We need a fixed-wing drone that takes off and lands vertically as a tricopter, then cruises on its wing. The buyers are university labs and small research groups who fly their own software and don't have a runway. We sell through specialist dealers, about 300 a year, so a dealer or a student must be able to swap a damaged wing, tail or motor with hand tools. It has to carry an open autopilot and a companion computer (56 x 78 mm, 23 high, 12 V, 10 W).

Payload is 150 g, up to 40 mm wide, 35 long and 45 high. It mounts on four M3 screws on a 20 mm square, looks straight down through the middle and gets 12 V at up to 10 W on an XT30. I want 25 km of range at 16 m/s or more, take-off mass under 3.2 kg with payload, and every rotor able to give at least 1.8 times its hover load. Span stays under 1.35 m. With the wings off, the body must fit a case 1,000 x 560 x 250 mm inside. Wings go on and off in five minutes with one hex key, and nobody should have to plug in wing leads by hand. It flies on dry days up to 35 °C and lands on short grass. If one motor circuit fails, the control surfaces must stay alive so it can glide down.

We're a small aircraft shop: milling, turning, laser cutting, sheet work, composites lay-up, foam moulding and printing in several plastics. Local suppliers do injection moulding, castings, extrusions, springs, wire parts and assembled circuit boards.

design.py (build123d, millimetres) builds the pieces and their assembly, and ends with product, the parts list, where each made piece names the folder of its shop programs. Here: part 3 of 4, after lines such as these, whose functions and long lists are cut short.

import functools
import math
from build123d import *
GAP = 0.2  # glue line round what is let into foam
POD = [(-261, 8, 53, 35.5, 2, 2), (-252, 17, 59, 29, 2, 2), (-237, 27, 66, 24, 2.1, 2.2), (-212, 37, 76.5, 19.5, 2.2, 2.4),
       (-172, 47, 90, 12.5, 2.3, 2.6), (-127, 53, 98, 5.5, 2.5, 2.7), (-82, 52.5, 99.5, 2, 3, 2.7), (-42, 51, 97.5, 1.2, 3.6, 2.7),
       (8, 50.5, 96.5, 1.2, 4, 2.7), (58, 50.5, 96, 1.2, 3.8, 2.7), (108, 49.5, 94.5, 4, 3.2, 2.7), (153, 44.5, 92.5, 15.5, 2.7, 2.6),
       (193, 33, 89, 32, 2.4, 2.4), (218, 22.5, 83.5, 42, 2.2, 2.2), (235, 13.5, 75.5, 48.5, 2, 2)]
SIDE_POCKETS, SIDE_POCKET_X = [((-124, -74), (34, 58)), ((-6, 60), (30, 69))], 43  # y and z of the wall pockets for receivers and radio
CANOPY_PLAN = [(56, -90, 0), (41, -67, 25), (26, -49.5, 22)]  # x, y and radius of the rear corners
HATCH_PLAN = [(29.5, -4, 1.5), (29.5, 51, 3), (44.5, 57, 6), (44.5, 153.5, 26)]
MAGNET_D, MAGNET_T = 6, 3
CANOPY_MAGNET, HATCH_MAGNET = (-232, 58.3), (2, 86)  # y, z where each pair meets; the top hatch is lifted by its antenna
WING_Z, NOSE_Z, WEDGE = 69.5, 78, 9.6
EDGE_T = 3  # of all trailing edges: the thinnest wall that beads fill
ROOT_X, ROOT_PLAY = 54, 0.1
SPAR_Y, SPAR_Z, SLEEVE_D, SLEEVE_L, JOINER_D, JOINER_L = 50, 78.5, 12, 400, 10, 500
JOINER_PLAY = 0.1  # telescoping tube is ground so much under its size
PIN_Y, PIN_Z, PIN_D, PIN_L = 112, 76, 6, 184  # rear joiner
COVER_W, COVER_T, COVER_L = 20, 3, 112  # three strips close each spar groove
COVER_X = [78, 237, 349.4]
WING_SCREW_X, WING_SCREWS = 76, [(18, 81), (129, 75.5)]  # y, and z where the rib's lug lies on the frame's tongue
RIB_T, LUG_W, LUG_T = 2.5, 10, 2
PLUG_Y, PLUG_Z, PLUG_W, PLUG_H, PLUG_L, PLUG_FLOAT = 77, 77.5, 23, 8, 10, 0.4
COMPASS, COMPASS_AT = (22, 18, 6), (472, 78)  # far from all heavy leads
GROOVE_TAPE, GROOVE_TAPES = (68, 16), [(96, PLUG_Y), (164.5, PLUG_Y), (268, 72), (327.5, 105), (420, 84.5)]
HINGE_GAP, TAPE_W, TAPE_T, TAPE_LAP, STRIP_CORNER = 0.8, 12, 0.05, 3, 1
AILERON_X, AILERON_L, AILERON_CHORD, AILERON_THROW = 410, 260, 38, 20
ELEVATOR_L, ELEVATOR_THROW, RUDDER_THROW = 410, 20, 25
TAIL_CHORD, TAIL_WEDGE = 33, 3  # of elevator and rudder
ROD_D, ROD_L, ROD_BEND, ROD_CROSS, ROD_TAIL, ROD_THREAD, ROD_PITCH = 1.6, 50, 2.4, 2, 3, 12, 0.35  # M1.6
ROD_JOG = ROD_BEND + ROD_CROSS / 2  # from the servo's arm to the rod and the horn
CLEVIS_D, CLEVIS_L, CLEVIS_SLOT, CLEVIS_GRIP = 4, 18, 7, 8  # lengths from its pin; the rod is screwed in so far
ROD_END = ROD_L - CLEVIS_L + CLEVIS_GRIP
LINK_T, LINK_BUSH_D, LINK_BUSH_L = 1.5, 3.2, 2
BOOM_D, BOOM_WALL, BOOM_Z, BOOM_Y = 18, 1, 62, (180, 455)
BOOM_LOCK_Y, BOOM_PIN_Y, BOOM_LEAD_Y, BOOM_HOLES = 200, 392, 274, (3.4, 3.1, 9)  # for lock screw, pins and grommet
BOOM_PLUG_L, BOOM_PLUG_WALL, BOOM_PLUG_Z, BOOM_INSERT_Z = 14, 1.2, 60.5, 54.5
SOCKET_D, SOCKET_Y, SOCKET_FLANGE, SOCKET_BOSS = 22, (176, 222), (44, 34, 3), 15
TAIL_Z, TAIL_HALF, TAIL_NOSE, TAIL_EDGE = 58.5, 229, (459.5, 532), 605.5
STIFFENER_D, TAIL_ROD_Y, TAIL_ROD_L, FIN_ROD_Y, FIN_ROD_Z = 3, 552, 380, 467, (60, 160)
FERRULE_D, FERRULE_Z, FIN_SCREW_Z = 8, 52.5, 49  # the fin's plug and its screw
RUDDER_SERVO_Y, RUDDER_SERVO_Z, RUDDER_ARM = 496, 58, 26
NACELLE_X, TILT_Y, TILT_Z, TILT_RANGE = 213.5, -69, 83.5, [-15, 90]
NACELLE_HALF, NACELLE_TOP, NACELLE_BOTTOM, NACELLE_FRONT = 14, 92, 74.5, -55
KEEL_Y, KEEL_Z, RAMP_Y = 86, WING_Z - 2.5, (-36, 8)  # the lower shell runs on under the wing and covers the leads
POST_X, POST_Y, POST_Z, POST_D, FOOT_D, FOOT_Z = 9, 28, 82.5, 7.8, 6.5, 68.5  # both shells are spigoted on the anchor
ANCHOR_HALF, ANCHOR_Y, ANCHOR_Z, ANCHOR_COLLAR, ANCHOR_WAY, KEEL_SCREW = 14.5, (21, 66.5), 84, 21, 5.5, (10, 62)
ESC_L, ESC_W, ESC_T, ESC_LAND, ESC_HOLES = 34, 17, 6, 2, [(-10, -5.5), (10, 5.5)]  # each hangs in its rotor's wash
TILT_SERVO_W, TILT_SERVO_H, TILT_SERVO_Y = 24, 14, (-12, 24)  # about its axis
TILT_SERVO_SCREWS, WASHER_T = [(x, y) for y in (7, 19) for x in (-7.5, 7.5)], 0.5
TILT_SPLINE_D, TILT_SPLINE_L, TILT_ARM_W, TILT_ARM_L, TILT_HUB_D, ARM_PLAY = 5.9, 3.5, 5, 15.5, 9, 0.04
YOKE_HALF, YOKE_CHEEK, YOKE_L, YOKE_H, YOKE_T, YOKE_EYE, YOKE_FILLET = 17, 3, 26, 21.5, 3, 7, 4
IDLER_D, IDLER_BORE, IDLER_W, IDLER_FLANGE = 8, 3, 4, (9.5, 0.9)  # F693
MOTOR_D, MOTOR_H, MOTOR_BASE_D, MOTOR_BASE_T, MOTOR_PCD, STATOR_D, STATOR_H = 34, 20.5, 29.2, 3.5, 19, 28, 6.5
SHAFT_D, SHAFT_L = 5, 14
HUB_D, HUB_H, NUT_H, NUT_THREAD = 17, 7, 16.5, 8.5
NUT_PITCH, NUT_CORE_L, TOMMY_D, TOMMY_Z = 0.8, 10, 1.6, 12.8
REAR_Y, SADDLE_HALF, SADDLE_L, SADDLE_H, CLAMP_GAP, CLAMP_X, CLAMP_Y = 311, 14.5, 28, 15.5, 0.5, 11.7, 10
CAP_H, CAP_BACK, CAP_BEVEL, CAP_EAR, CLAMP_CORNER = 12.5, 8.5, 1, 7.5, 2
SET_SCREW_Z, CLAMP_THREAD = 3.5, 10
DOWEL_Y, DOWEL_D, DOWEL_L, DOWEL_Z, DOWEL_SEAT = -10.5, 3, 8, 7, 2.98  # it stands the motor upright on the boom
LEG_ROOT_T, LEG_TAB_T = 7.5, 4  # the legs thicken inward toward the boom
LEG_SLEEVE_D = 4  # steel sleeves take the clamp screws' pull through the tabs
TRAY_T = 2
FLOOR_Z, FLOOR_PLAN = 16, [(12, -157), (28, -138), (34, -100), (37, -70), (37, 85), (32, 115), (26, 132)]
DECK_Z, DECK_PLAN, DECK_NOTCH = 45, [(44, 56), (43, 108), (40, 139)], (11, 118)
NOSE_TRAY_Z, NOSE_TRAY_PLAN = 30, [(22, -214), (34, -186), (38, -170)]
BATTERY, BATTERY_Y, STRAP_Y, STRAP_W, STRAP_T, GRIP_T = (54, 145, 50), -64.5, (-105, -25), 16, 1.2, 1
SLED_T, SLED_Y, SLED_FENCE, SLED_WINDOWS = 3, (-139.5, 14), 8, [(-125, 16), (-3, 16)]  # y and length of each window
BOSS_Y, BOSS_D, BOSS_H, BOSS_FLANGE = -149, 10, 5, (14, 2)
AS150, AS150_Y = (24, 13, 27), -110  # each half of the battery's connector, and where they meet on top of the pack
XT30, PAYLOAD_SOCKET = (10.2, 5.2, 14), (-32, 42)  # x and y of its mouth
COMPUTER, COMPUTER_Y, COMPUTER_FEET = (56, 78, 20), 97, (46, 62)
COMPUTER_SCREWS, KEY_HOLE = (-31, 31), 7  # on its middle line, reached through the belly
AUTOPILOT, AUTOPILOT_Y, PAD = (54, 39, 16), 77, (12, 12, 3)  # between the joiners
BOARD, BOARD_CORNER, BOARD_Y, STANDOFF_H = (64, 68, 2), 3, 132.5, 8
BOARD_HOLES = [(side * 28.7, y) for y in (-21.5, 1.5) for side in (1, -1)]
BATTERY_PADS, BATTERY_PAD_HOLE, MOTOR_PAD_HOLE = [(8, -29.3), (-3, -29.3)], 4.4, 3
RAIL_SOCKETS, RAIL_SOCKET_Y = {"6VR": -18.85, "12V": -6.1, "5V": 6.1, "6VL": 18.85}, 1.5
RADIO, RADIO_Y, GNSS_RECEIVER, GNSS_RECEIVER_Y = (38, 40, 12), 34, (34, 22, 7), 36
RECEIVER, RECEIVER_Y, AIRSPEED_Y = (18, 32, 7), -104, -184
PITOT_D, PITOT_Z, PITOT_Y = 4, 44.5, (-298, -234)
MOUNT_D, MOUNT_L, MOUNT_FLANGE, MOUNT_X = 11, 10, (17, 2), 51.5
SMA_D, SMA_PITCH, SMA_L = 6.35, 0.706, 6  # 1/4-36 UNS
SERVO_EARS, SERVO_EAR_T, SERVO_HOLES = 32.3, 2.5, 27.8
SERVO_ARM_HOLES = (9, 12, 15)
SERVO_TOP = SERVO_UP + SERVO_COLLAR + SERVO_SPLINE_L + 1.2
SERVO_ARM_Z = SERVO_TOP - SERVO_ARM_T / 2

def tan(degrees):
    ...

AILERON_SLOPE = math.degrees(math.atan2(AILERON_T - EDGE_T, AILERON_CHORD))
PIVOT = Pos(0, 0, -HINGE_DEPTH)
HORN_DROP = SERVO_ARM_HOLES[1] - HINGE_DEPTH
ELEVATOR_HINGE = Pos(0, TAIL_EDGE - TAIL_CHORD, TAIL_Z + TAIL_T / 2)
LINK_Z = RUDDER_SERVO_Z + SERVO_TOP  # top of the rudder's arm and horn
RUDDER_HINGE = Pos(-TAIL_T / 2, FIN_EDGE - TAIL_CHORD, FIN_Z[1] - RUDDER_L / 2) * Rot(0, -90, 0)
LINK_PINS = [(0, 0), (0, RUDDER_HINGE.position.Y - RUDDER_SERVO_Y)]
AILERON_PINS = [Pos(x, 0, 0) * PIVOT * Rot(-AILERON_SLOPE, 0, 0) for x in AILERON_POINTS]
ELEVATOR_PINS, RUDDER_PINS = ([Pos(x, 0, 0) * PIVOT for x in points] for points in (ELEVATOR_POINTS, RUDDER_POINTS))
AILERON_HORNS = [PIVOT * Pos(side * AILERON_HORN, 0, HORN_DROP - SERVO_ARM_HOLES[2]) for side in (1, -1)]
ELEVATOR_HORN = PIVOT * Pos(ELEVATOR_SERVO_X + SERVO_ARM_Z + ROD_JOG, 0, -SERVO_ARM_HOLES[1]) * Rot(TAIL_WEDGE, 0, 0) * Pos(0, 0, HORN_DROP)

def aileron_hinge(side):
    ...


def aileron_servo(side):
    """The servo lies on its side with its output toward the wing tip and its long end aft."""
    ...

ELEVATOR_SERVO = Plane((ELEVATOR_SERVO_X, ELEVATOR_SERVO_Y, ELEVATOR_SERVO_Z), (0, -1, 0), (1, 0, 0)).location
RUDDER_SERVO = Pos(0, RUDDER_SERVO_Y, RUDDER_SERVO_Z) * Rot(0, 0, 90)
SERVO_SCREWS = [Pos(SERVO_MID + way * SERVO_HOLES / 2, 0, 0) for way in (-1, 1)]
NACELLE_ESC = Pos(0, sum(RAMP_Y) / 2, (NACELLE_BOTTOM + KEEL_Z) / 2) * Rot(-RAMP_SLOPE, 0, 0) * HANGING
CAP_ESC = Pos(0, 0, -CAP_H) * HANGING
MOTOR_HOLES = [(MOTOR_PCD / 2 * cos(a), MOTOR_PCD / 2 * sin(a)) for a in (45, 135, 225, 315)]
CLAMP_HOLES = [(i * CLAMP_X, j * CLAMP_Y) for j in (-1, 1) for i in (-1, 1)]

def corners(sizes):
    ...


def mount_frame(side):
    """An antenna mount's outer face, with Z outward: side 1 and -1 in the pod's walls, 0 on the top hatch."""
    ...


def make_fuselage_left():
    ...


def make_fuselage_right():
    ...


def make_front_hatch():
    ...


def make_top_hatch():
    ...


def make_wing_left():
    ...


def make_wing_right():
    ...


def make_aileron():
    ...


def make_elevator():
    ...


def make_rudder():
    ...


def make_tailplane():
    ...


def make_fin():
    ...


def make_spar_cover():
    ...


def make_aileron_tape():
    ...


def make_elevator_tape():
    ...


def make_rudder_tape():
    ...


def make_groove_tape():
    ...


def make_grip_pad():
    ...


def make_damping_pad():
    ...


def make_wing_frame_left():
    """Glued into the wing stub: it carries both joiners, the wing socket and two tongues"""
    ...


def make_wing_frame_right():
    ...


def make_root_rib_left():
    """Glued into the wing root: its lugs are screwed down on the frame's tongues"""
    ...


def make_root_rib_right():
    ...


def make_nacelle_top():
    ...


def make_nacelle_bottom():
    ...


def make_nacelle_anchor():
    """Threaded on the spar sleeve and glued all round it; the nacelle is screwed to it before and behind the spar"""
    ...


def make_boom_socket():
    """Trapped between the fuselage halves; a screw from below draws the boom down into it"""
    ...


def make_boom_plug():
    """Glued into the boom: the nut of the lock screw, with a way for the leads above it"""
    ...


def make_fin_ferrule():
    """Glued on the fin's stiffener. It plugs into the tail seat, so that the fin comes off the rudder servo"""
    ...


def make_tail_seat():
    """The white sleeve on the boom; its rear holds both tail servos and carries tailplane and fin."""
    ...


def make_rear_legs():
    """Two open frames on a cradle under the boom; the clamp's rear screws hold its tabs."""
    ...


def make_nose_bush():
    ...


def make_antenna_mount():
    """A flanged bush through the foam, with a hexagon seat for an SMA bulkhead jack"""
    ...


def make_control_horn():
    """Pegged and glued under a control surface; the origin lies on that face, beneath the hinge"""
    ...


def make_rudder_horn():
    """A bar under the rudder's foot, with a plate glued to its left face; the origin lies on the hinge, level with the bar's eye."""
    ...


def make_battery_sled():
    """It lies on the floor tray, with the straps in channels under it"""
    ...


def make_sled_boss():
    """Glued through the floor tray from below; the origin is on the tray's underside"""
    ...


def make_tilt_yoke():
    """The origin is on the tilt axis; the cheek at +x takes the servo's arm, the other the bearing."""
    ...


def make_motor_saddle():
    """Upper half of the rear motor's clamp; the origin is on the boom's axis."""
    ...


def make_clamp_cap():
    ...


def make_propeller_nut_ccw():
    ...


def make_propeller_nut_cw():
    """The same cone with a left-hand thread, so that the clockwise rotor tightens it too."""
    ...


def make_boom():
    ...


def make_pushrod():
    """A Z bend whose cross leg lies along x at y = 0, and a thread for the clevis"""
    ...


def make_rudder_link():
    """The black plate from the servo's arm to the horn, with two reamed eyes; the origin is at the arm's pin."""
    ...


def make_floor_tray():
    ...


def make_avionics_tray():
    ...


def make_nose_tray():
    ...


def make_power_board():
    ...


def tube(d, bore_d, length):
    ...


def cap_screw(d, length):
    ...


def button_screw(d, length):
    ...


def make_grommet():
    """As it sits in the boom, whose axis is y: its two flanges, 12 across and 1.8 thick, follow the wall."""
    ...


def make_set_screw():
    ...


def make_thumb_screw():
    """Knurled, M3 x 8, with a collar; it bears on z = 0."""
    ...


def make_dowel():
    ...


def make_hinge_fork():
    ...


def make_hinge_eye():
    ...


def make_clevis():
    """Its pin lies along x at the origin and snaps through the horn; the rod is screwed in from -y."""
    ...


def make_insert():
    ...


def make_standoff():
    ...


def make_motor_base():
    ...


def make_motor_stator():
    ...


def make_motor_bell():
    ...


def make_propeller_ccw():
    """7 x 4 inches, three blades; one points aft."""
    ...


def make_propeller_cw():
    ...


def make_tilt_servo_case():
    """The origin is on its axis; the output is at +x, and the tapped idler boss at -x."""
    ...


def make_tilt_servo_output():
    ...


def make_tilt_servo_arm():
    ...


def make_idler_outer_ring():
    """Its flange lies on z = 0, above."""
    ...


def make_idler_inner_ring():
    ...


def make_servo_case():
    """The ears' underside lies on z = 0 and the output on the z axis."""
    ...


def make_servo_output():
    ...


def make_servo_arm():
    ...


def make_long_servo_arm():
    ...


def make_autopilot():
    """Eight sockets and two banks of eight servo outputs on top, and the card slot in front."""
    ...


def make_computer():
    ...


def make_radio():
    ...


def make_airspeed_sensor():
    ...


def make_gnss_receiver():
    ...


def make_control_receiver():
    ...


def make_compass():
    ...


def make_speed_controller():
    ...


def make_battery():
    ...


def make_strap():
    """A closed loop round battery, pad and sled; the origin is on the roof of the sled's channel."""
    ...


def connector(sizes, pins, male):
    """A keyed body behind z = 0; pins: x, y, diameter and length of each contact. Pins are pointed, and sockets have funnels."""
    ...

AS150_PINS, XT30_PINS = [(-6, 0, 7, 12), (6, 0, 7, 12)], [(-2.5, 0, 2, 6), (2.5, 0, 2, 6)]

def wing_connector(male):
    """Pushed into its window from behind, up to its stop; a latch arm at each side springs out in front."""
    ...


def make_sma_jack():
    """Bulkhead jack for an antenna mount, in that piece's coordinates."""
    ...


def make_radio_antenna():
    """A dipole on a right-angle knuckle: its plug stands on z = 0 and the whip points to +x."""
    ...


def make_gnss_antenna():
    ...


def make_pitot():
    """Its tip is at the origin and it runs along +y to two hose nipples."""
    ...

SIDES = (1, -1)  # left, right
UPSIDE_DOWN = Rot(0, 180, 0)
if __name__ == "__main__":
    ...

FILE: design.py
    def facing(at, z, x=None):
        return Plane(at, x, z).location if x else Plane(at, z_dir=z).location

    nacelles = [Pos(side * NACELLE_X, 0, 0) for side in SIDES]
    tilts = [Pos(side * NACELLE_X, TILT_Y, TILT_Z) for side in SIDES]
    yokes = [tilts[0], tilts[1] * Rot(0, 0, 180)]  # drive cheeks outboard
    tilt_servos = [tilts[0], tilts[1] * UPSIDE_DOWN]
    idlers = [yoke * Pos(-YOKE_HALF, 0, 0) * Rot(0, -90, 0) for yoke in yokes]
    spacer_l = YOKE_HALF - TILT_SERVO_W / 2 - IDLER_W + IDLER_FLANGE[1]
    clamp = Pos(0, REAR_Y, BOOM_Z)
    motors = [*(tilt * Pos(0, 0, YOKE_H) for tilt in tilts), clamp * Pos(0, 0, SADDLE_H)]
    seats = [motor * Pos(0, 0, MOTOR_H) for motor in motors]
    mounts = [mount_frame(side) for side in (*SIDES, 0)]
    hinges = [aileron_hinge(side) for side in SIDES]
    servos = [*(aileron_servo(side) for side in SIDES), ELEVATOR_SERVO, RUDDER_SERVO]

    horns = [*(hinge * horn for hinge, horn in zip(hinges, AILERON_HORNS)), ELEVATOR_HINGE * ELEVATOR_HORN]
    surfaces = [*((hinge, AILERON_PINS) for hinge in hinges), (ELEVATOR_HINGE, ELEVATOR_PINS), (RUDDER_HINGE, RUDDER_PINS)]
    hinge_points, seal = [hinge * pin for hinge, pins in surfaces for pin in pins], Pos(0, TAPE_LAP - TAPE_W / 2, 0)
    arms = [servos[0], servos[1] * Rot(0, 0, 180), ELEVATOR_SERVO]
    arm_pins = [(arm * Pos(0, r, SERVO_ARM_Z)).position for arm, r in zip(arms, (SERVO_ARM_HOLES[2], SERVO_ARM_HOLES[2], SERVO_ARM_HOLES[1]))]
    horn_pins = [(horn * Pos(0, 0, -HORN_DROP)).position for horn in horns]
    axes = [servo.z_axis.direction for servo in servos]
    pushrods = [facing(a, axis.cross(b - a), axis) for a, b, axis in zip(arm_pins, horn_pins, axes)]
    rudder_root = Vector(0, RUDDER_HINGE.position.Y, LINK_Z)
    link_pins = [Vector(x - RUDDER_ARM, RUDDER_SERVO_Y + y, LINK_Z) for x, y in LINK_PINS]
    floor, deck, nose = FLOOR_Z + TRAY_T, DECK_Z + TRAY_T, NOSE_TRAY_Z + TRAY_T
    board_posts = [(x, BOARD_Y + y) for x, y in BOARD_HOLES]
    wing_bolts = [(side * WING_SCREW_X, y, z) for side in SIDES for y, z in WING_SCREWS]
    posts, keel_posts = ([place * Pos(way * x, y, 0) for place in nacelles for way in SIDES] for x, y in ((POST_X, POST_Y), KEEL_SCREW))
    servo_seats = [place * Pos(x, TILT_Y + y, z) * turn for z, turn in ((NACELLE_TOP, Location()), (NACELLE_BOTTOM, UPSIDE_DOWN))
                   for place in nacelles for x, y in TILT_SERVO_SCREWS]
    leg_seats = [clamp * Pos(x, y, -CAP_EAR - LEG_TAB_T) * UPSIDE_DOWN for x, y in CLAMP_HOLES[2:]]
    controllers = [*(place * NACELLE_ESC for place in nacelles), clamp * CAP_ESC]
    controller_seats = [place * Pos(u, v, ESC_LAND) for place in controllers for u, v in ESC_HOLES]
    pack_z = floor + SLED_T + GRIP_T
    as150 = facing((0, AS150_Y, pack_z + BATTERY[2] + STRAP_T + AS150[1] / 2), (0, -1, 0), (1, 0, 0))
    payload_socket = facing((*PAYLOAD_SOCKET, floor + XT30[0] / 2), (0, -1, 0), (0, 0, 1))
    receiver_z, radio_z = (sum(z) / 2 for _, z in SIDE_POCKETS)
    receiver = facing((-SIDE_POCKET_X, RECEIVER_Y, receiver_z), (1, 0, 0), (0, 0, -1))
    radio = facing((-SIDE_POCKET_X, RADIO_Y, radio_z), (1, 0, 0), (0, 0, 1))
    gnss_receiver = facing((SIDE_POCKET_X, GNSS_RECEIVER_Y, radio_z), (-1, 0, 0), (0, 0, 1))
    compasses = [facing((side * COMPASS_AT[0], COMPASS_AT[1], WING_Z + COMPASS[2]), (0, 0, -1), (side, 0, 0)) for side in SIDES]
    pad_places = [(x, AUTOPILOT_Y + y, deck) for x, y in corners((AUTOPILOT[0] - PAD[0] - 2, AUTOPILOT[1] - PAD[1] - 2))]
    tail_rod_z = TAIL_Z - EDGE_T / 2 - (TAIL_EDGE - TAIL_ROD_Y) * tan(TAIL_WEDGE) + STIFFENER_D / 2
    set_screw_x = -math.sqrt((BOOM_D / 2) ** 2 - (SET_SCREW_Z - 1) ** 2) - 6

    aileron, aileron_tape, spar_cover, horn, pushrod = make_aileron(), make_aileron_tape(), make_spar_cover(), make_control_horn(), make_pushrod()
    nacelle_top, nacelle_bottom, anchor, yoke = make_nacelle_top(), make_nacelle_bottom(), make_nacelle_anchor(), make_tilt_yoke()
    mount, jack, whip, pad, strap = make_antenna_mount(), make_sma_jack(), make_radio_antenna(), make_damping_pad(), make_strap()
    controller, nut = make_speed_controller(), make_propeller_nut_ccw()
    motor_base, motor_stator, motor_bell = make_motor_base(), make_motor_stator(), make_motor_bell()
    tilt_case, tilt_output, tilt_arm = make_tilt_servo_case(), make_tilt_servo_output(), make_tilt_servo_arm()
    idler_outer, idler_inner, spacer = make_idler_outer_ring(), make_idler_inner_ring(), tube(4.5, 3.1, spacer_l)
    servo_case, servo_output, arm, insert, standoff = make_servo_case(), make_servo_output(), make_servo_arm(), make_insert(), make_standoff()
    magnet, sleeve, link_bush = tube(MAGNET_D, 0, MAGNET_T), tube(SLEEVE_D, JOINER_D, SLEEVE_L), tube(LINK_BUSH_D, 2.3, LINK_BUSH_L)
    wing_plug, wing_socket, compass, washer = wing_connector(True), wing_connector(False), make_compass(), tube(6, 2.7, WASHER_T)
    hinge_fork, hinge_eye, clevis, leg_sleeve = make_hinge_fork(), make_hinge_eye(), make_clevis(), tube(LEG_SLEEVE_D, 2.7, LEG_TAB_T)
    board_screw, short_tapping_screw, leg_screw = button_screw(2.5, 5), button_screw(2.2, 6.5), cap_screw(2.5, 20)
    motor_screw, idler_screw, nacelle_screw, servo_screw = button_screw(3, 6), button_screw(3, 12), button_screw(3, 20), button_screw(2.5, 6)
    ear_screw, wing_screw, clamp_screw, groove_tape = button_screw(2.2, 9.5), cap_screw(3, 6), cap_screw(2.5, 16), make_groove_tape()

    assembly = Compound(children=[
        Location() * make_fuselage_left(),  # Fuselage left-1
        Location() * make_fuselage_right(),  # Fuselage right-1
        Location() * make_front_hatch(),  # Front hatch-1
        Location() * make_top_hatch(),  # Top hatch-1
        *[Pos(0, y, z - below) * magnet for y, z in (CANOPY_MAGNET, HATCH_MAGNET) for below in (MAGNET_T, 0)],  # Magnet
        Location() * make_wing_frame_left(),  # Wing frame left-1
        Location() * make_wing_frame_right(),  # Wing frame right-1
        Location() * make_boom_socket(),  # Boom socket-1
        facing((0, POD[0][0], PITOT_Z), (0, -1, 0)) * make_nose_bush(),  # Nose bush-1
        Pos(0, PITOT_Y[0], PITOT_Z) * make_pitot(),  # Pitot-1
        *[place * mount for place in mounts],  # Antenna mount
        *[place * jack for place in mounts],  # SMA jack
        *[place * whip for place in mounts[:2]],  # Radio antenna
        mounts[2] * make_gnss_antenna(),  # GNSS antenna-1
        gnss_receiver * make_gnss_receiver(),  # GNSS receiver-1
        Pos(0, 0, FLOOR_Z) * make_floor_tray(),  # Floor tray-1
        Pos(0, 0, DECK_Z) * make_avionics_tray(),  # Avionics tray-1
        Pos(0, 0, NOSE_TRAY_Z) * make_nose_tray(),  # Nose tray-1
        Pos(0, BOSS_Y, FLOOR_Z) * make_sled_boss(),  # Sled boss-1
        Location() * make_battery_sled(),  # Battery sled-1
        Pos(0, BOSS_Y, floor + SLED_T + BOSS_H) * make_thumb_screw(),  # Thumb screw-1
        Pos(0, sum(STRAP_Y) / 2, floor + SLED_T) * make_grip_pad(),  # Grip pad-1
        Pos(0, BATTERY_Y, pack_z) * make_battery(),  # Battery-1
        *[Pos(0, y, floor + STRAP_T + GAP) * strap for y in STRAP_Y],  # Battery strap
        as150 * connector(AS150, AS150_PINS, True),  # Battery inlet-1
        as150 * UPSIDE_DOWN * connector(AS150, AS150_PINS, False),  # Battery plug-1
        payload_socket * connector(XT30, XT30_PINS, False),  # Payload socket-1
        Pos(0, COMPUTER_Y, floor) * make_computer(),  # Computer-1
        *[Pos(0, COMPUTER_Y + y, FLOOR_Z) * UPSIDE_DOWN * motor_screw for y in COMPUTER_SCREWS],  # Computer screw
        *[Pos(*place) * pad for place in pad_places],  # Damping pad
        Pos(0, AUTOPILOT_Y, deck + PAD[2]) * make_autopilot(),  # Autopilot-1
        *[Pos(x, y, deck) * standoff for x, y in board_posts],  # Standoff
        Pos(0, BOARD_Y, deck + STANDOFF_H) * make_power_board(),  # Power board-1
        *[Pos(x, y, DECK_Z) * UPSIDE_DOWN * board_screw for x, y in board_posts],  # Board screw
        *[Pos(x, y, deck + STANDOFF_H + BOARD[2]) * board_screw for x, y in board_posts],  # Board screw
        radio * make_radio(),  # Radio-1
        Pos(0, AIRSPEED_Y, nose) * make_airspeed_sensor(),  # Airspeed sensor-1
        receiver * make_control_receiver(),  # Control receiver-1
        *[place * compass for place in compasses],  # Compass
        *[place * controller for place in controllers],  # Speed controller
        *[place * short_tapping_screw for place in controller_seats[:4]],  # Controller screw
        *[place * servo_screw for place in controller_seats[4:]],  # Rear controller screw
        facing((-JOINER_L / 2, SPAR_Y, SPAR_Z), (1, 0, 0)) * tube(JOINER_D - JOINER_PLAY, 8, JOINER_L),  # Main joiner-1
        facing((-PIN_L / 2, PIN_Y, PIN_Z), (1, 0, 0)) * tube(PIN_D, 4, PIN_L),  # Rear joiner-1
        *[facing((side * ROOT_X, PLUG_Y, PLUG_Z), (side, 0, 0), (0, side, 0)) * wing_socket for side in SIDES],  # Wing socket
        *[facing((side * (ROOT_X + ROOT_PLAY), PLUG_Y, PLUG_Z), (-side, 0, 0), (0, -side, 0)) * wing_plug for side in SIDES],  # Wing plug
        Location() * make_wing_left(),  # Wing left-1
        Location() * make_wing_right(),  # Wing right-1
        Location() * make_root_rib_left(),  # Root rib left-1
        Location() * make_root_rib_right(),  # Root rib right-1
        *[facing((side * (ROOT_X + ROOT_PLAY), SPAR_Y, SPAR_Z), (side, 0, 0)) * sleeve for side in SIDES],  # Spar sleeve
        *[Pos(side * (x + COVER_L / 2), SPAR_Y, WING_Z) * spar_cover for side in SIDES for x in COVER_X],  # Spar cover
        *[Pos(side * x, y, WING_Z - TAPE_T) * groove_tape for side in SIDES for x, y in GROOVE_TAPES],  # Groove tape
        *[Pos(x, y, z + LUG_T) * wing_screw for x, y, z in wing_bolts],  # Wing screw
        *[Pos(*at) * insert for at in wing_bolts],  # Insert
        *[post * Pos(0, 0, POST_Z) * UPSIDE_DOWN * insert for post in posts],  # Insert
        Pos(0, BOOM_LOCK_Y, BOOM_INSERT_Z) * UPSIDE_DOWN * insert,  # Insert-9
        Pos(0, FIN_ROD_Y, FERRULE_Z) * UPSIDE_DOWN * insert,  # Insert-10
        *[post * Pos(0, 0, WING_Z) * UPSIDE_DOWN * insert for post in keel_posts],  # Insert
        Pos(0, BOSS_Y, floor + BOSS_H) * insert,  # Insert-15
        *[place * hinge_fork for place in hinge_points],  # Hinge fork
        *[place * hinge_eye for place in hinge_points],  # Hinge eye
        *[hinge * aileron for hinge in hinges],  # Aileron
        *[hinge * Rot(-AILERON_SLOPE, 0, 0) * seal * aileron_tape for hinge in hinges],  # Aileron tape
        *[place * anchor for place in nacelles],  # Nacelle anchor
        *[place * nacelle_top for place in nacelles],  # Nacelle top
        *[place * nacelle_bottom for place in nacelles],  # Nacelle bottom
        *[post * Pos(0, 0, KEEL_Z) * UPSIDE_DOWN * nacelle_screw for post in posts],  # Nacelle screw
        *[post * Pos(0, 0, KEEL_Z) * UPSIDE_DOWN * motor_screw for post in keel_posts],  # Keel screw
        *[place * tilt_case for place in tilt_servos],  # Tilt servo case
        *[place * tilt_output for place in yokes],  # Tilt servo output
        *[place * tilt_arm for place in yokes],  # Tilt servo arm
        *[place * washer for place in (*servo_seats, *leg_seats)],  # Washer
        *[place * Pos(0, 0, WASHER_T) * servo_screw for place in servo_seats],  # Servo screw
        *[place * Pos(YOKE_HALF - 0.4, 0, 0) * Rot(0, 90, 0) * servo_screw for place in yokes],  # Servo screw
        *[place * yoke for place in yokes],  # Tilt yoke
        *[place * idler_outer for place in idlers],  # Idler outer ring
        *[place * idler_inner for place in idlers],  # Idler inner ring
        *[place * Pos(0, 0, TILT_SERVO_W / 2 - YOKE_HALF) * spacer for place in idlers],  # Idler spacer
        *[place * Pos(0, 0, IDLER_FLANGE[1]) * idler_screw for place in idlers],  # Idler screw
        *[place * motor_base for place in motors],  # Motor base
        *[place * motor_stator for place in motors],  # Motor stator
        motors[0] * motor_bell,  # Motor bell CW-1
        *[place * motor_bell for place in motors[1:]],  # Motor bell CCW
        *[place * Pos(x, y, -YOKE_T) * UPSIDE_DOWN * motor_screw for place in motors for x, y in MOTOR_HOLES],  # Motor screw
        seats[0] * make_propeller_cw(),  # Propeller CW-1
        *[place * make_propeller_ccw() for place in seats[1:]],  # Propeller CCW
        seats[0] * Pos(0, 0, HUB_H) * make_propeller_nut_cw(),  # Propeller nut CW-1
        *[place * Pos(0, 0, HUB_H) * nut for place in seats[1:]],  # Propeller nut CCW
        Pos(0, 0, BOOM_Z) * make_boom(),  # Boom-1
        Pos(0, BOOM_LOCK_Y, BOOM_Z - SOCKET_BOSS) * UPSIDE_DOWN * cap_screw(3, 12),  # Boom screw-1
        Location() * make_boom_plug(),  # Boom plug-1
        Pos(0, BOOM_LEAD_Y, BOOM_Z) * UPSIDE_DOWN * make_grommet(),  # Grommet-1
        clamp * make_motor_saddle(),  # Motor saddle-1
        clamp * make_clamp_cap(),  # Clamp cap-1
        Location() * make_rear_legs(),  # Rear legs-1
        *[clamp * Pos(x, y, -CAP_EAR) * UPSIDE_DOWN * clamp_screw for x, y in CLAMP_HOLES[:2]],  # Clamp screw
        *[place * Pos(0, 0, -LEG_TAB_T) * leg_sleeve for place in leg_seats],  # Leg sleeve
        *[place * Pos(0, 0, WASHER_T) * leg_screw for place in leg_seats],  # Leg screw
        clamp * Pos(0, DOWEL_Y, DOWEL_Z) * make_dowel(),  # Saddle dowel-1
        clamp * Pos(set_screw_x, 0, SET_SCREW_Z) * Rot(0, -90, 0) * make_set_screw(),  # Set screw-1
        Location() * make_tail_seat(),  # Tail seat-1
        facing((-13, BOOM_PIN_Y, BOOM_Z), (1, 0, 0)) * tube(3, 0, 26),  # Tail pin-1
        Location() * make_tailplane(),  # Tailplane-1
        facing((-TAIL_ROD_L / 2, TAIL_ROD_Y, tail_rod_z), (1, 0, 0)) * tube(STIFFENER_D, 0, TAIL_ROD_L),  # Tailplane stiffener-1
        ELEVATOR_HINGE * make_elevator(),  # Elevator-1
        ELEVATOR_HINGE * Rot(-TAIL_WEDGE, 0, 0) * seal * make_elevator_tape(),  # Elevator tape-1
        Location() * make_fin(),  # Fin-1
        Pos(0, FIN_ROD_Y, FIN_ROD_Z[0]) * tube(STIFFENER_D, 0, FIN_ROD_Z[1] - FIN_ROD_Z[0]),  # Fin stiffener-1
        Pos(0, FIN_ROD_Y, 0) * make_fin_ferrule(),  # Fin ferrule-1
        Pos(0, FIN_ROD_Y, FIN_SCREW_Z) * UPSIDE_DOWN * button_screw(3, 8),  # Fin screw-1
        RUDDER_HINGE * make_rudder(),  # Rudder-1
        RUDDER_HINGE * Rot(-TAIL_WEDGE, 0, 0) * seal * make_rudder_tape(),  # Rudder tape-1
        *[place * servo_case for place in servos],  # Servo case
        *[place * servo_output for place in servos],  # Servo output
        *[place * arm for place in arms],  # Servo arm
        RUDDER_SERVO * make_long_servo_arm(),  # Long servo arm-1
        *[ELEVATOR_SERVO * ear * Pos(0, 0, SERVO_EAR_T) * ear_screw for ear in SERVO_SCREWS],  # Ear screw
        *[RUDDER_SERVO * ear * UPSIDE_DOWN * ear_screw for ear in SERVO_SCREWS],  # Ear screw
        *[place * horn for place in horns],  # Control horn
        *[place * pushrod for place in pushrods],  # Pushrod
        *[place * Pos(ROD_JOG, ROD_L, 0) * clevis for place in pushrods],  # Clevis
        Pos(rudder_root) * make_rudder_horn(),  # Rudder horn-1
        Pos(link_pins[0] + Vector(0, 0, (LINK_BUSH_L - LINK_T) / 2)) * make_rudder_link(),  # Rudder link-1
        *[Pos(pin) * link_bush for pin in link_pins],  # Link bush
        Pos(link_pins[0] + Vector(0, 0, LINK_BUSH_L)) * button_screw(2, 4),  # Link screw-1
        Pos(link_pins[1] + Vector(0, 0, LINK_BUSH_L)) * short_tapping_screw,  # Horn screw-1
    ])

    def made(name, material, finish, **more):
        return {name: {"folder": name.lower().replace(" ", "_"), "material": material, "finish": finish, **more}}

    def bought(name, sold_as, material, finish, grams, *threads):
        return {name: {"bought": sold_as, "material": material, "finish": finish, "grams": grams, **({"threads": list(threads)} if threads else {})}}

    def thread(d, pitch, start, end, male=False, **hand):
        return {"male": male, "d": d, "pitch": pitch, "from": list(start), "to": list(end), **hand}

    def copies(name, *numbers):
        return [f"{name}-{n}" for n in numbers]

    WHITE, GREY, BLACK = "#d6d6d6 plastic", "#7c7c7e plastic", "#1c1c1c plastic"
    MOTOR = "brushless outrunner motor 2806.5, 1300 KV, shaft 5, 19 mm holes, 25.2 V 45 A"
    TILT_SERVO = "digital tilt servo, metal case 36 x 24 x 14, steel gears, 25T, 6 V 2.5 A, 1.2 N m"
    SERVO = "hobby servo micro 13 g, metal gears, 0.18 N m"
    IDLER = "flanged ball bearing F693ZZ, 3 x 8 x 4"
    HINGE = "pinned nylon hinge point 2.5 x 27"
    pieces = {}
    for name in ("Fuselage left", "Fuselage right", "Wing left", "Wing right", "Aileron", "Spar cover", "Tailplane", "Elevator", "Fin", "Rudder"):
        pieces |= made(name, "foam", WHITE)
    for name in ("Wing frame left", "Wing frame right", "Root rib left", "Root rib right", "Boom socket", "Boom plug", "Nacelle anchor", "Tail seat",
                 "Fin ferrule", "Rear legs", "Control horn", "Battery sled", "Sled boss"):
        pieces |= made(name, "PA12", WHITE)
    for name in ("Nacelle top", "Nacelle bottom", "Antenna mount", "Rudder horn"):
        pieces |= made(name, "PA12", BLACK)
    for name in ("Aileron tape", "Elevator tape", "Rudder tape", "Groove tape"):
        pieces |= made(name, "PET", WHITE, flexible=True)
    for name in ("Floor tray", "Avionics tray", "Nose tray"):
        pieces |= made(name, "plywood", "plywood")
    for name in ("Motor saddle", "Clamp cap", "Boom"):
        pieces |= made(name, "aluminium 6061-T6", "black anodised")
    for sense, hand in (("CW", {"left": True}), ("CCW", {})):
        pieces |= made(f"Propeller nut {sense}", "aluminium 6061-T6", "black anodised",
                       threads=[thread(SHAFT_D, NUT_PITCH, (0, 0, 0), (0, 0, NUT_THREAD), **hand)])
        pieces |= bought(f"Motor bell {sense}", MOTOR, "aluminium and steel", "black anodised", 21,
                         thread(SHAFT_D, NUT_PITCH, (0, 0, MOTOR_H), (0, 0, MOTOR_H + SHAFT_L), True, **hand))
    pieces |= made("Front hatch", "foam", GREY) | made("Top hatch", "foam", GREY) | made("Nose bush", "PA12", "#a8a8a8 plastic")
    pieces |= made("Tilt yoke", "aluminium 6061-T6", "aluminium") | made("Power board", "FR4", "green")
    pieces |= made("Pushrod", "stainless steel 304", "stainless steel",
                   threads=[thread(ROD_D, ROD_PITCH, (ROD_JOG, ROD_END, 0), (ROD_JOG, ROD_END - ROD_THREAD, 0), True)])
    pieces |= made("Grip pad", "rubber", "black rubber") | made("Damping pad", "foam", "black foam") | made("Rudder link", "acetal (POM)", BLACK)
    for entry in (
        bought("Motor base", MOTOR, "aluminium 7075", "black anodised", 7, *(thread(3, 0.5, (x, y, 0), (x, y, MOTOR_BASE_T)) for x, y in MOTOR_HOLES)),
        bought("Motor stator", MOTOR, "copper on silicon steel", "copper", 20),
        bought("Propeller CW", "propeller 7 x 4, three blades, clockwise, bore 5", "glass-filled nylon", "#6a6a6c plastic", 8),
        bought("Propeller CCW", "propeller 7 x 4, three blades, anticlockwise, bore 5", "glass-filled nylon", "#6a6a6c plastic", 8),
        bought("Tilt servo case", TILT_SERVO, "aluminium", "black anodised", 31, thread(3, 0.5, (-TILT_SERVO_W / 2, 0, 0), (8 - TILT_SERVO_W / 2, 0, 0)),
               *(thread(2.5, 0.45, (x, y, way * TILT_SERVO_H / 2), (x, y, way)) for x, y in TILT_SERVO_SCREWS for way in SIDES)),
        bought("Tilt servo output", TILT_SERVO, "steel", "steel", 1.5,
               thread(2.5, 0.45, (TILT_SERVO_W / 2 + TILT_SPLINE_L, 0, 0), (TILT_SERVO_W / 2 - 2.5, 0, 0))),
        bought("Tilt servo arm", "servo arm 25T, 13 long", "aluminium", "black anodised", 0.8),
        bought("Idler outer ring", IDLER, "bearing steel", "blackened steel", 0.7),
        bought("Idler inner ring", IDLER, "bearing steel", "steel", 0.3),
        bought("Idler spacer", "spacer sleeve 3.1 x 4.5 x 1.9", "steel", "steel", 0.1),
        bought("Link bush", "spacer sleeve 2.3 x 3.2 x 2", "brass", "brass", 0.06),
        bought("Servo case", SERVO, "pa6, glass-filled", "black plastic", 12.7),
        bought("Servo output", SERVO, "brass", "brass", 0.7),
        bought("Servo arm", SERVO, "pom", "white plastic", 0.4),
        bought("Long servo arm", "aluminium horn for a 21-tooth spline, 26 long, tapped M2, with its screw", "aluminium", "aluminium", 1,
               thread(2, 0.4, (0, RUDDER_ARM, SERVO_TOP), (0, RUDDER_ARM, SERVO_TOP - 2.5))),
        bought("Speed controller", "brushless speed controller 6S 25.2 V 45 A, with heat sink", "FR4 and aluminium", "black anodised", 14),
        bought("Battery", "lithium polymer battery 6S 22.2 V 6000 mAh 45C, with protection board and thermistor", "lithium cells in foil", "#2a3f78 plastic",
               850),
        bought("Battery strap", "hook-and-loop strap 16 x 250", "fabric", "black fabric", 5),
        bought("Battery inlet", "AS150U connector, male, 70 A steady, 140 A for a minute", "nylon and gilt brass", "black plastic", 13),
        bought("Battery plug", "AS150U connector, female, anti-spark, 70 A steady, 140 A for a minute", "nylon and gilt brass", "black plastic", 13),
        bought("Payload socket", "XT30 connector, female, 15 A", "nylon and gilt brass", "yellow plastic", 1),
        bought("Thumb screw", "knurled thumb screw M3 x 8, with collar, head 12 x 7.5", "stainless steel 303", "stainless steel", 3.6,
               thread(3, 0.5, (0, 0, 0), (0, 0, -8), True)),
        bought("Grommet", "soft rubber grommet, bore 6, for a hole of 9 in a curved 1 mm wall", "rubber", "black rubber", 0.5),
        bought("Wing socket", "floating snap-in blind-mate socket, 2 power contacts 45 A, 10 signal contacts 3 A", "nylon and gilt brass", "black plastic", 5),
        bought("Wing plug", "floating snap-in blind-mate plug, 2 power contacts 45 A, 10 signal contacts 3 A", "nylon and gilt brass", "black plastic", 5),
        bought("Hinge fork", HINGE, "nylon", "white plastic", 0.07),
        bought("Hinge eye", HINGE, "nylon", "white plastic", 0.07),
        bought("Clevis", "nylon snap clevis M1.6, pin 1.6", "nylon", "white plastic", 0.25, thread(ROD_D, ROD_PITCH, (0, -CLEVIS_L, 0), (0, -CLEVIS_SLOT, 0))),
        bought("Leg sleeve", "spacer sleeve 2.7 x 4 x 4", "steel", "steel", 0.2),
        bought("Autopilot", "PX4 autopilot 5 V 2.5 W, two IMUs, barometer, log card, two CAN ports, 2 x 7 outputs", "aluminium and FR4", "dark grey paint", 47),
        bought("Compass", "CAN magnetometer RM3100, 5 V 0.2 W", "ABS and FR4", "black plastic", 4),
        bought("Computer", "companion computer 12 V 10 W, in a finned aluminium heat sink case with fan", "aluminium and FR4", "black anodised", 175,
               *(thread(3, 0.5, (0, y, 0), (0, y, 5.5)) for y in COMPUTER_SCREWS)),
        bought("Radio", "2.4 GHz data radio 12 V 4 W, two antenna ports, in an aluminium heat sink case", "aluminium and FR4", "aluminium", 42),
        bought("Control receiver", "control receiver 5 V 0.3 W", "ABS and FR4", "black plastic", 6),
        bought("GNSS receiver", "RTK GNSS receiver 5 V 0.7 W", "ABS and FR4", "black plastic", 12),
        bought("Airspeed sensor", "differential pressure sensor MS4525 5 V", "ABS and FR4", "black plastic", 5),
        bought("Pitot", "pitot-static tube 4 x 70", "aluminium", "aluminium", 3),
        bought("SMA jack", "SMA bulkhead jack with coaxial pigtail", "brass", "gold", 4, thread(SMA_D, SMA_PITCH, (0, 0, SMA_L), (0, 0, -MOUNT_L), True)),
        bought("Radio antenna", "2.4 GHz dipole antenna, SMA, right angle", "TPE", BLACK, 11, thread(SMA_D, SMA_PITCH, (0, 0, 0), (0, 0, SMA_L + 1))),
        bought("GNSS antenna", "helical RTK GNSS antenna 23 x 51, SMA", "ABS", BLACK, 18, thread(SMA_D, SMA_PITCH, (0, 0, 0), (0, 0, SMA_L + 1))),
        bought("Main joiner", "carbon tube 10 x 8 x 500", "carbon fibre", "black plastic", 21),
        bought("Rear joiner", "carbon tube 6 x 4 x 184", "carbon fibre", "black plastic", 4.5),
        bought("Spar sleeve", "roll-wrapped carbon tube 12 x 10 x 400, with 45 degree plies", "carbon fibre", "black plastic", 21),
        bought("Tailplane stiffener", "carbon rod 3 x 380", "carbon fibre", "black plastic", 4),
        bought("Fin stiffener", "carbon rod 3 x 100", "carbon fibre", "black plastic", 1),
        bought("Standoff", "hexagon standoff M2.5 x 8, female-female, 5 across flats, brass", "brass", "brass", 1.2,
               *(thread(2.5, 0.45, (0, 0, z), (0, 0, STANDOFF_H / 2)) for z in (0, STANDOFF_H))),
    ):
        pieces |= entry
    # Every screw that goes into metal gets medium thread-locker, and the idler bearings retaining compound
    for name, standard in {"Motor screw": "ISO7380 M3x6", "Idler screw": "ISO7380 M3x12", "Nacelle screw": "ISO7380 M3x20", "Servo screw": "ISO7380 M2.5x6",
                           "Board screw": "ISO7380 M2.5x5", "Computer screw": "ISO7380 M3x6", "Fin screw": "ISO7380 M3x8", "Wing screw": "ISO4762 M3x6",
                           "Boom screw": "ISO4762 M3x12", "Clamp screw": "ISO4762 M2.5x16", "Link screw": "ISO7045 M2x4", "Ear screw": "TAPPING 2.2x9.5",
                           "Horn screw": "TAPPING 2.2x6.5", "Controller screw": "TAPPING 2.2x6.5", "Rear controller screw": "ISO7380 M2.5x6",
                           "Keel screw": "ISO7380 M3x6", "Leg screw": "ISO4762 M2.5x20", "Washer": "ISO7089 M2.5"}.items():
        pieces[name] = {"bought": standard, "finish": "blackened steel"}
    pieces |= {"Set screw": {"bought": "ISO4026 M3x6"}, "Tail pin": {"bought": "ISO2338 3x26"}, "Insert": {"bought": "INSERT M3x4"},
               "Magnet": {"bought": "MAGNET 6x3"}, "Saddle dowel": {"bought": "ISO2338 3x8"}}
    pieces["Clevis"]["flexible"] = True  # its prongs are spread to take the horn

    # Moving bodies, their joints and their drives
    bodies, joints, loops, drives = {"airframe": []}, [], [], []

    def hinge(name, on, members, at, axis, span=None, **more):
        bodies[name] = members
        joints.append({"name": name, "type": "hinge", "on": on, "moves": name, "at": list(at), "axis": list(axis), **({"range": span} if span else {}), **more})

    def points_of(n):
        """Numbers of the hinge points of the nth control surface."""
        first = 1 + sum(len(pins) for _, pins in surfaces[:n - 1])
        return range(first, first + len(surfaces[n - 1][1]))

    def tapes_of(n):
        """The groove tapes of the nth wing."""
        return copies("Groove tape", *range((n - 1) * len(GROOVE_TAPES) + 1, n * len(GROOVE_TAPES) + 1))

    # A surface's range is the throw that the autopilot sets; each clevis is screwed along its rod to set the neutral
    def linkage(name, members, axis, throw, n, arm_name, rod_members, pins):
        """A hinged surface, its servo, and the rod that closes the parallelogram."""
        hinge(name, "airframe", [*members, *copies("Hinge eye", *points_of(n))], (surfaces[n - 1][0] * PIVOT).position, axis, [-throw, throw])
        hinge(f"{name} servo", "airframe", [f"Servo output-{n}", *arm_name], servos[n - 1].position, axis, [-throw, throw])
        hinge(f"{name} rod", f"{name} servo", rod_members, pins[0], axis)
        loops.append({"between": [f"{name} rod", name], "at": list(pins[1]), "axis": list(axis)})
        drives.append({"joint": f"{name} servo", "by": [f"Servo case-{n}", f"Servo output-{n}"], "rated": 0.06, "peak": 0.18, "speed": 600})

    for n, side in enumerate(("left", "right"), 1):
        carried = [f"{name}-{n}" for name in ("Tilt servo output", "Tilt servo arm", "Tilt yoke", "Idler outer ring", "Motor base", "Motor stator")]
        hinge(f"{side} tilt", "airframe", [*carried, f"Servo screw-{16 + n}", *copies("Motor screw", *range(4 * n - 3, 4 * n + 1))], tilts[n - 1].position,
              (1, 0, 0), TILT_RANGE)
        drives.append({"joint": f"{side} tilt", "by": [f"Tilt servo case-{n}", f"Tilt servo output-{n}"], "rated": 0.4, "peak": 1.2, "speed": 400})
        linkage(f"{side} aileron", [f"Aileron-{n}", f"Control horn-{n}"], hinges[n - 1].x_axis.direction, AILERON_THROW, n, [f"Servo arm-{n}"],
                [f"Pushrod-{n}", f"Clevis-{n}"], (arm_pins[n - 1], horn_pins[n - 1]))
    linkage("elevator", ["Elevator-1", "Control horn-3"], (1, 0, 0), ELEVATOR_THROW, 3, ["Servo arm-3"], ["Pushrod-3", "Clevis-3"], (arm_pins[2], horn_pins[2]))
    linkage("rudder", ["Rudder-1", "Rudder horn-1", "Link bush-2", "Horn screw-1"], (0, 0, 1), RUDDER_THROW, 4,
            ["Long servo arm-1", "Link bush-1", "Link screw-1"], ["Rudder link-1"], link_pins)
    ROTORS = ["CW-1", "CCW-1", "CCW-2"]
    for n, (name, on, rotor) in enumerate(zip(("left rotor", "right rotor", "rear rotor"), ("left tilt", "right tilt", "airframe"), ROTORS), 1):
        hinge(name, on, [f"Motor bell {rotor}", f"Propeller {rotor}", f"Propeller nut {rotor}"], seats[n - 1].position, (0, 0, 1))
        # 1300 rpm/V is 7.35 mN m/A: 20 A steady, 45 A peak; 22,000 rpm under its propeller
        drives.append({"joint": name, "by": [f"Motor stator-{n}", f"Motor bell {rotor}"], "rated": 0.15, "peak": 0.33, "speed": 132000})

    HALVES, WINGS = ("Fuselage left-1", "Fuselage right-1"), ("Wing left-1", "Wing right-1")
    FRAMES, RIBS = ("Wing frame left-1", "Wing frame right-1"), ("Root rib left-1", "Root rib right-1")
    PANELS, SURFACES = (*WINGS, "Tailplane-1", "Fin-1"), ("Aileron-1", "Aileron-2", "Elevator-1", "Rudder-1")
    SEALS = ("Aileron tape-1", "Aileron tape-2", "Elevator tape-1", "Rudder tape-1")
    # Foam is primed for polyolefins before it is glued or taped
    glued = [HALVES, ("Pitot-1", "Nose bush-1"), ("Magnet-2", "Front hatch-1"), ("Magnet-4", "Top hatch-1"), ("Antenna mount-3", "Top hatch-1"),
             ("Grip pad-1", "Battery sled-1"), ("Sled boss-1", "Floor tray-1"), ("Payload socket-1", "Floor tray-1"), ("Boom plug-1", "Boom-1"),
             ("Tail seat-1", "Boom-1"), ("Tail pin-1", "Tail seat-1"), ("Tailplane-1", "Tail seat-1"), ("Tailplane stiffener-1", "Tailplane-1"),
             ("Fin stiffener-1", "Fin-1"), ("Fin stiffener-1", "Fin ferrule-1"), ("Control horn-3", "Elevator-1"), ("Rudder horn-1", "Rudder-1"),
             *zip(SEALS, PANELS)]
    for n, (panel, surface) in enumerate(zip(PANELS, SURFACES), 1):
        glued += [pair for k in points_of(n) for pair in ((f"Hinge fork-{k}", panel), (f"Hinge eye-{k}", surface))]
    # These, and the wings' compasses and servos, are stuck on with foam tape and peel off for service
    glued += [("GNSS receiver-1", HALVES[0]), ("Control receiver-1", HALVES[1]), ("Radio-1", HALVES[1]), ("Airspeed sensor-1", "Nose tray-1")]
    glued += [(name, half) for name in ("Floor tray-1", "Avionics tray-1", "Nose tray-1", "Boom socket-1", "Nose bush-1", "Magnet-1", "Magnet-3")
              for half in HALVES]
    glued += [(pad_name, other) for pad_name in copies("Damping pad", 1, 2, 3, 4) for other in ("Avionics tray-1", "Autopilot-1")]
    glued += [(f"SMA jack-{n}", f"Antenna mount-{n}") for n in (1, 2, 3)]
    snapped = []
    for n, (half, wing, frame, rib) in enumerate(zip(HALVES, WINGS, FRAMES, RIBS), 1):
        snapped += [(f"Wing socket-{n}", frame), (f"Wing plug-{n}", rib)]
        glued += [(frame, half), (f"Antenna mount-{n}", half), ("Main joiner-1", frame), (rib, wing), (f"Spar sleeve-{n}", rib),
                  (f"Nacelle anchor-{n}", f"Spar sleeve-{n}"), (f"Control horn-{n}", f"Aileron-{n}"), (f"Idler outer ring-{n}", f"Tilt yoke-{n}")]
        glued += [(f"{name}-{n}", wing) for name in ("Spar sleeve", "Nacelle anchor", "Compass", "Servo case")]
        glued += [(name, wing) for name in (*copies("Spar cover", *range(3 * n - 2, 3 * n + 1)), *tapes_of(n))]
    # The knurled inserts are melted in with a hot tip
    holders = [*(name for name in (*FRAMES, *copies("Nacelle top", 1, 2)) for _ in SIDES), "Boom plug-1", "Fin ferrule-1",
               *copies("Nacelle anchor", 1, 1, 2, 2), "Sled boss-1"]
    pressed = [*((f"Insert-{n}", holder) for n, holder in enumerate(holders, 1)), ("Saddle dowel-1", "Motor saddle-1")]
    pressed += [("Long servo arm-1", "Servo output-4")]  # pushed on a spline and held by its screw
    pressed += [("Battery plug-1", "Battery inlet-1")]  # held by its sprung contacts, and pulled with a hand on each half
    joins = [[*pair, kind] for kind, pairs in (("glue", glued), ("press", pressed), ("snap", snapped)) for pair in pairs]
    joins += [["Magnet-1", "Magnet-2", "magnet"], ["Magnet-3", "Magnet-4", "magnet"], ["Motor saddle-1", "Boom-1", "clamp"], ["Clamp cap-1", "Boom-1", "clamp"]]
    joins += [[name, "Battery-1", "tie"] for name in copies("Battery strap", 1, 2)]  # pulled tight and closed on its hooks
    joins += [["Battery inlet-1", "Battery strap-1", "rests"]]  # on its stiff leads, with a hook pad on the strap's pile

    # Order of assembly
    UP, DOWN, FORE, AFT, LEFT, RIGHT = (0, 0, 1), (0, 0, -1), (0, -1, 0), (0, 1, 0), (1, 0, 0), (-1, 0, 0)

    def put(names, way=None, travel=40, **more):
        return {"put": [names] if isinstance(names, str) else list(names), **({"from": list(way), "travel": travel} if way else {}), **more}

    def group(name, *steps):
        return {"group": name, "steps": list(steps)}

    def motor_unit(n):
        return [f"Motor base-{n}", f"Motor stator-{n}", f"Motor bell {ROTORS[n - 1]}"]

    def four(name, n):
        return copies(name, *range(4 * n - 3, 4 * n + 1))

    def pair(name, n):
        return copies(name, 2 * n - 1, 2 * n)

    def hinge_way(n, way):
        return hinge_points[points_of(n)[0] - 1].y_axis.direction * way

    def hinge_steps(n):
        return [put([f"Hinge fork-{k}", f"Hinge eye-{k}"], hinge_way(n, -1), 20) for k in points_of(n)]

    def servo_group(n):
        """The arm is fitted at the servo's neutral and the rod hooked into it, before the servo goes in."""
        return group(f"servo {n}", put([f"Servo {part}-{n}" for part in ("case", "output", "arm")]), put(f"Pushrod-{n}", in_place="threaded"),
                     put(f"Clevis-{n}", pushrods[n - 1].y_axis.direction, 20))

    def wing_steps(n, out):
        inward, wing, rib, three = (-out[0], 0, 0), WINGS[n - 1], RIBS[n - 1], range(3 * n - 2, 3 * n + 1)
        under = controllers[n - 1].z_axis.direction
        return [
            group(f"anchor {n}", put(f"Nacelle anchor-{n}"), put(pair("Insert", 5 + n), DOWN, 20)),
            group(f"root {n}", put(rib), put(f"Wing plug-{n}", out), put(f"Spar sleeve-{n}", out), put(f"@anchor {n}", out, 280)),
            group(f"tilt head {n}", put(f"Tilt yoke-{n}"), put(motor_unit(n), UP), put(four("Motor screw", n), DOWN)),
            group(f"nacelle top {n}", put(f"Nacelle top-{n}"), put(pair("Insert", 2 + n), DOWN, 20),
                  put([f"Tilt servo case-{n}", f"Tilt servo output-{n}"], DOWN), put(four("Washer", n), UP, 20), put(four("Servo screw", n), UP, 20),
                  put(f"@tilt head {n}", path=[[1.7 * out[0], 0, 0], [0, 0, 50]]), put(f"Tilt servo arm-{n}", out, 20), put(f"Servo screw-{16 + n}", out, 20),
                  put(f"Idler spacer-{n}", inward, 20), put([f"Idler outer ring-{n}", f"Idler inner ring-{n}"], inward, 20),
                  put(f"Idler screw-{n}", inward, 25)),
            group(f"nacelle bottom {n}", put(f"Nacelle bottom-{n}"), put(f"Speed controller-{n}", under, 20), put(pair("Controller screw", n), under, 20)),
            group(f"aileron {n}", put(f"Aileron-{n}"), put(f"Control horn-{n}", DOWN, 20), *hinge_steps(n)), servo_group(n),
            group(f"wing {n}", put(wing), put(f"@root {n}", DOWN), put(copies("Spar cover", *three), DOWN, 20), put(f"Compass-{n}", DOWN, 20),
                  put(f"@aileron {n}", hinge_way(n, 1), 60), put(f"Aileron tape-{n}", UP, 20), put(f"@servo {n}", DOWN), put(f"@nacelle top {n}", UP),
                  put(f"@nacelle bottom {n}", DOWN), put(four("Washer", 2 + n), DOWN, 20),
                  put([*pair("Nacelle screw", n), *pair("Keel screw", n), *four("Servo screw", 2 + n)], DOWN), put(tapes_of(n), DOWN, 20)),
            put(f"@wing {n}", out, 230), put(pair("Wing screw", n), UP, 25)]

    def frame_steps(n, out):
        return [group(f"frame {n}", put(FRAMES[n - 1]), put(pair("Insert", n), UP, 20)), put(f"@frame {n}", out)]

    def swung(at, angle):
        return {"at": list(at), "axis": [1, 0, 0], "angle": angle}

    sled_tilt = 8
    # The power board, the battery inlet and both wing sockets are soldered into one harness on the bench; it goes in through the top hatch, and the
    # sockets snap into the frames. Harness, computer and autopilot come out the same ways for service.
    # The pitot goes in with its bush and both hoses; these are pushed on the sensor before that is stuck down.
    order = [
        group("boss", put("Sled boss-1"), put("Insert-15", UP, 20)),
        group("floor", put("Floor tray-1"), put("@boss", DOWN, 20), put("Payload socket-1", UP, 20)),
        group("deck", put("Avionics tray-1"), put(four("Standoff", 1), UP, 20), put(four("Board screw", 1), DOWN, 20), put(four("Damping pad", 1), UP, 20)),
        group("right half", put(HALVES[1]), put("Antenna mount-2", LEFT, 70), put("SMA jack-2", LEFT, 70), put(["Control receiver-1", "Radio-1"], LEFT, 70)),
        put(HALVES[0]), put("Antenna mount-1", RIGHT, 70), put("SMA jack-1", RIGHT, 70), put("GNSS receiver-1", RIGHT, 70),
        *(put(name, RIGHT, 70) for name in ("@floor", "@deck", "Nose tray-1", "Boom socket-1")), put(["Magnet-1", "Magnet-3"], RIGHT, 20),
        put("@right half", RIGHT, 70), group("probe", put("Nose bush-1"), put("Pitot-1", FORE, 60)), put("@probe", FORE, 60), put("Airspeed sensor-1", UP, 70),
        *frame_steps(1, LEFT), *frame_steps(2, RIGHT), put("Main joiner-1", LEFT, 360),
        put("Computer-1", path=[[0, 0, 1], [0, -200, 0], [0, 0, 90]]), put(pair("Computer screw", 1), DOWN, 30),
        put("Power board-1", path=[[0, 0, 2.5], [0, -27, 0], [0, 0, 50]]), put(four("Board screw", 2), UP, 45),
        *(put(f"Wing socket-{n}", path=[[-12 * side, 0, 0], [0, 0, 30]]) for n, side in enumerate(SIDES, 1)),
        put("Autopilot-1", UP, 60), put("Rear joiner-1", LEFT, 200), put("Radio antenna-1", LEFT, 20), put("Radio antenna-2", RIGHT, 20),
        group("rear motor", put("Motor saddle-1"), put("Saddle dowel-1", UP, 20), put(motor_unit(3), UP), put(four("Motor screw", 3), DOWN)),
        group("elevator unit", put("Elevator-1"), put("Control horn-3", -horns[2].z_axis.direction, 20), *hinge_steps(3)),
        group("stabiliser", put("Tailplane-1"), put("Tailplane stiffener-1", DOWN, 20), put("@elevator unit", AFT, 60), put("Elevator tape-1", UP, 20)),
        group("rudder unit", put("Rudder-1"), put("Rudder horn-1", DOWN, 30), *hinge_steps(4)),
        group("ferrule", put("Fin ferrule-1"), put("Insert-10", DOWN, 20)),
        group("fin unit", put("Fin-1"), put("Fin stiffener-1", LEFT, 20), put("@ferrule", DOWN, 20), put("@rudder unit", AFT, 60),
              put("Rudder tape-1", RIGHT, 20)),
        servo_group(3),
        group("tail", put("Tail seat-1"), put(["Servo case-4", "Servo output-4"], DOWN, 50), put(pair("Ear screw", 2), DOWN), put("Long servo arm-1", UP, 20),
              put("@stabiliser", UP, 60), put("@servo 3", DOWN), put(pair("Ear screw", 1), LEFT, 25), put("@fin unit", UP, 60), put("Fin screw-1", DOWN, 20),
              put("Rudder link-1", UP, 20), put(pair("Link bush", 1), UP, 20), put(["Link screw-1", "Horn screw-1"], UP, 20)),
        group("plug", put("Boom plug-1"), put("Insert-9", DOWN, 20)),
        group("boom unit", put("Boom-1"), put("@plug", FORE), put("Grommet-1", DOWN, 20), put("@tail", AFT, 110), put("Tail pin-1", LEFT),
              put("@rear motor", UP), put("Clamp cap-1", DOWN), put("Rear legs-1", DOWN), put(pair("Leg sleeve", 1), DOWN), put(pair("Washer", 9), DOWN),
              put([*pair("Clamp screw", 1), *pair("Leg screw", 1)], DOWN), put("Set screw-1", RIGHT, 20), put("Speed controller-3", DOWN),
              put(pair("Rear controller screw", 1), DOWN)),
        put("@boom unit", AFT, 80), put("Boom screw-1", DOWN, 60),
        *wing_steps(1, LEFT), *wing_steps(2, RIGHT),
        group("pack", put("Battery sled-1"), put("Grip pad-1", UP), put("Battery-1", UP), put(pair("Battery strap", 1), in_place="threaded")),
        put("@pack", turn=swung((0, SLED_Y[1], floor), -sled_tilt), path=[[0, -58, 58 * tan(sled_tilt)], [0, -9, 6], [0, -6, 8], [0, 0, 90]]),
        put("Thumb screw-1", UP, 70), put("Battery inlet-1", UP), put("Battery plug-1", FORE, 20),
        group("top cover", put("Top hatch-1"), put("Antenna mount-3", DOWN, 25), put("SMA jack-3", DOWN, 30), put("GNSS antenna-1", UP, 20),
              put("Magnet-4", DOWN, 20)),
        put("@top cover", turn=swung((0, HATCH_PLAN[-1][1], 92), -10), path=[[0, -8, 1], [0, 0, 60]]),
        group("canopy", put("Front hatch-1"), put("Magnet-2", DOWN, 20)),
        put("@canopy", turn=swung((0, CANOPY_PLAN[-1][1], 97), -12), path=[[0, -12, 2], [0, 0, 60]]),
        put([f"Propeller {rotor}" for rotor in ROTORS], UP), put([f"Propeller nut {rotor}" for rotor in ROTORS], UP, 25),
    ]

    def lead(d, colour, *points, on=None, slack=()):
        """A cable along corners, which are rounded to 3.2 diameters; slack: corners that are as wide as they can be; on: the body of each."""
        at, on = [Vector(point) for point in points], on or ["airframe"] * len(points)
        legs = [b - a for a, b in zip(at, at[1:])]
        turns = [0, *(tan(a.get_angle(b) / 2) for a, b in zip(legs, legs[1:])), 0]
        room = [leg.length / max(a + b, 0.01) for leg, a, b in zip(legs, turns, turns[1:])]
        through = [(on[0], at[0], legs[0])]
        for k in range(1, len(legs)):
            reach = turns[k] * min(math.inf if k in slack else 3.2 * d, room[k - 1], room[k])
            through += [(on[k], at[k] + leg.normalized() * way * reach, leg) for way, leg in ((-1, legs[k - 1]), (1, legs[k]))]
        through.append((on[-1], at[-1], legs[-1]))
        kept = [b for a, b in zip([None, *through], through) if not a or (b[1] - a[1]).length > 0.3]
        return {"d": d, "finish": f"{colour} rubber", "through": [[name, list(point), list(way.normalized())] for name, point, way in kept]}

    def three_cores(d, colours, side, *points, **more):
        """They start next to each other along side, and keep their order round every corner."""
        at = [Vector(point) for point in points]
        legs = [(b - a).normalized() for a, b in zip(at, at[1:])]
        across = [(Vector(side) - legs[0] * legs[0].dot(Vector(side))).normalized()]
        for before, after in zip(legs, [*legs[1:], legs[-1]]):
            across.append(across[-1] - before * across[-1].dot(before + after) / before.dot(before + after))
        return [lead(d, colour, *(point + way * k * d for point, way in zip(at, across)), **more) for k, colour in enumerate(colours, -1)]

    def servo_lead(side, *points):
        """Return, supply and signal."""
        return three_cores(CORE_D, ("brown", "red", "orange"), side, *points)

    def local(place, *points):
        return [(place * Pos(*point)).position for point in points]

    def on_board(place, z):
        return place[0], BOARD_Y + place[1], z

    def port(x, y, z):
        """From a height down into one of the autopilot's sockets."""
        return [(x, AUTOPILOT_Y + y, z), (x, AUTOPILOT_Y + y, pilot_z - 3)]

    def rail(name, z, pin=0):
        return [on_board((RAIL_SOCKETS[name] + pin, RAIL_SOCKET_Y), height) for height in (board_z + 4, z)]

    def to_computer(x, y):
        return [(x, y, floor + 9), (x, COMPUTER_Y + COMPUTER[1] / 2 - 3, floor + 9)]

    # Rails, all from the 6S battery (22.2 V, 270 A) through its AS150U plug, the only hard isolator, to the power board (10 AWG):
    #   22.2 V, 31 A in hover and 3 x 45 A for seconds: a 50 A fuse and a 16 AWG pair for each speed controller, and three phase leads to its motor (18 AWG)
    #   6 V left and 6 V right, 5 A each: one servo bank of the autopilot, fed on two pins; one tilt (2.5 A) and two surface servos (0.8 A each) hang on it
    #   5 V, 2 A: autopilot, and from it compasses, satellite receiver, control receiver and airspeed sensor; its lead brings current and voltage readings
    #   12 V, 2.5 A: computer, data radio and payload socket
    # Each converter has a fuse of its own ahead of the motors' fuses, so that the aircraft glides under control when one of those opens.
    # Left bank: left speed controller, tilt and aileron, and elevator. Right bank: the same for the right, rudder, and rear speed controller.
    # Inputs: CAN compasses, which alone give the heading; I2C airspeed; UART satellite receiver, control receiver and computer, which has the radio.
    # The motors run only when armed, and the transmitter's kill switch cuts them. The boom's leads unplug at the autopilot and under the power board.
    cables, CORE_D, WIRE_D, MAIN_D = [], 1.1, 2.6, 5.2
    pilot_z, board_z, plug_z = deck + PAD[2] + AUTOPILOT[2], deck + STANDOFF_H + BOARD[2], as150.position.Z
    front, pad_y, socket_x, plug_x = BATTERY_Y - BATTERY[1] / 2, BOARD_Y + BATTERY_PADS[0][1], ROOT_X - PLUG_L, ROOT_X + ROOT_PLAY + PLUG_L
    along_wall = [[(32, -55, 75), (33, -30, 62), (33, 60, 60.5), (33, pad_y, 60.5), (15, pad_y, 60.5)],
                  [(31, -42, 76), (33, -12, 68), (33, 60, 66), (33, pad_y, 66), (9, pad_y, 66)]]
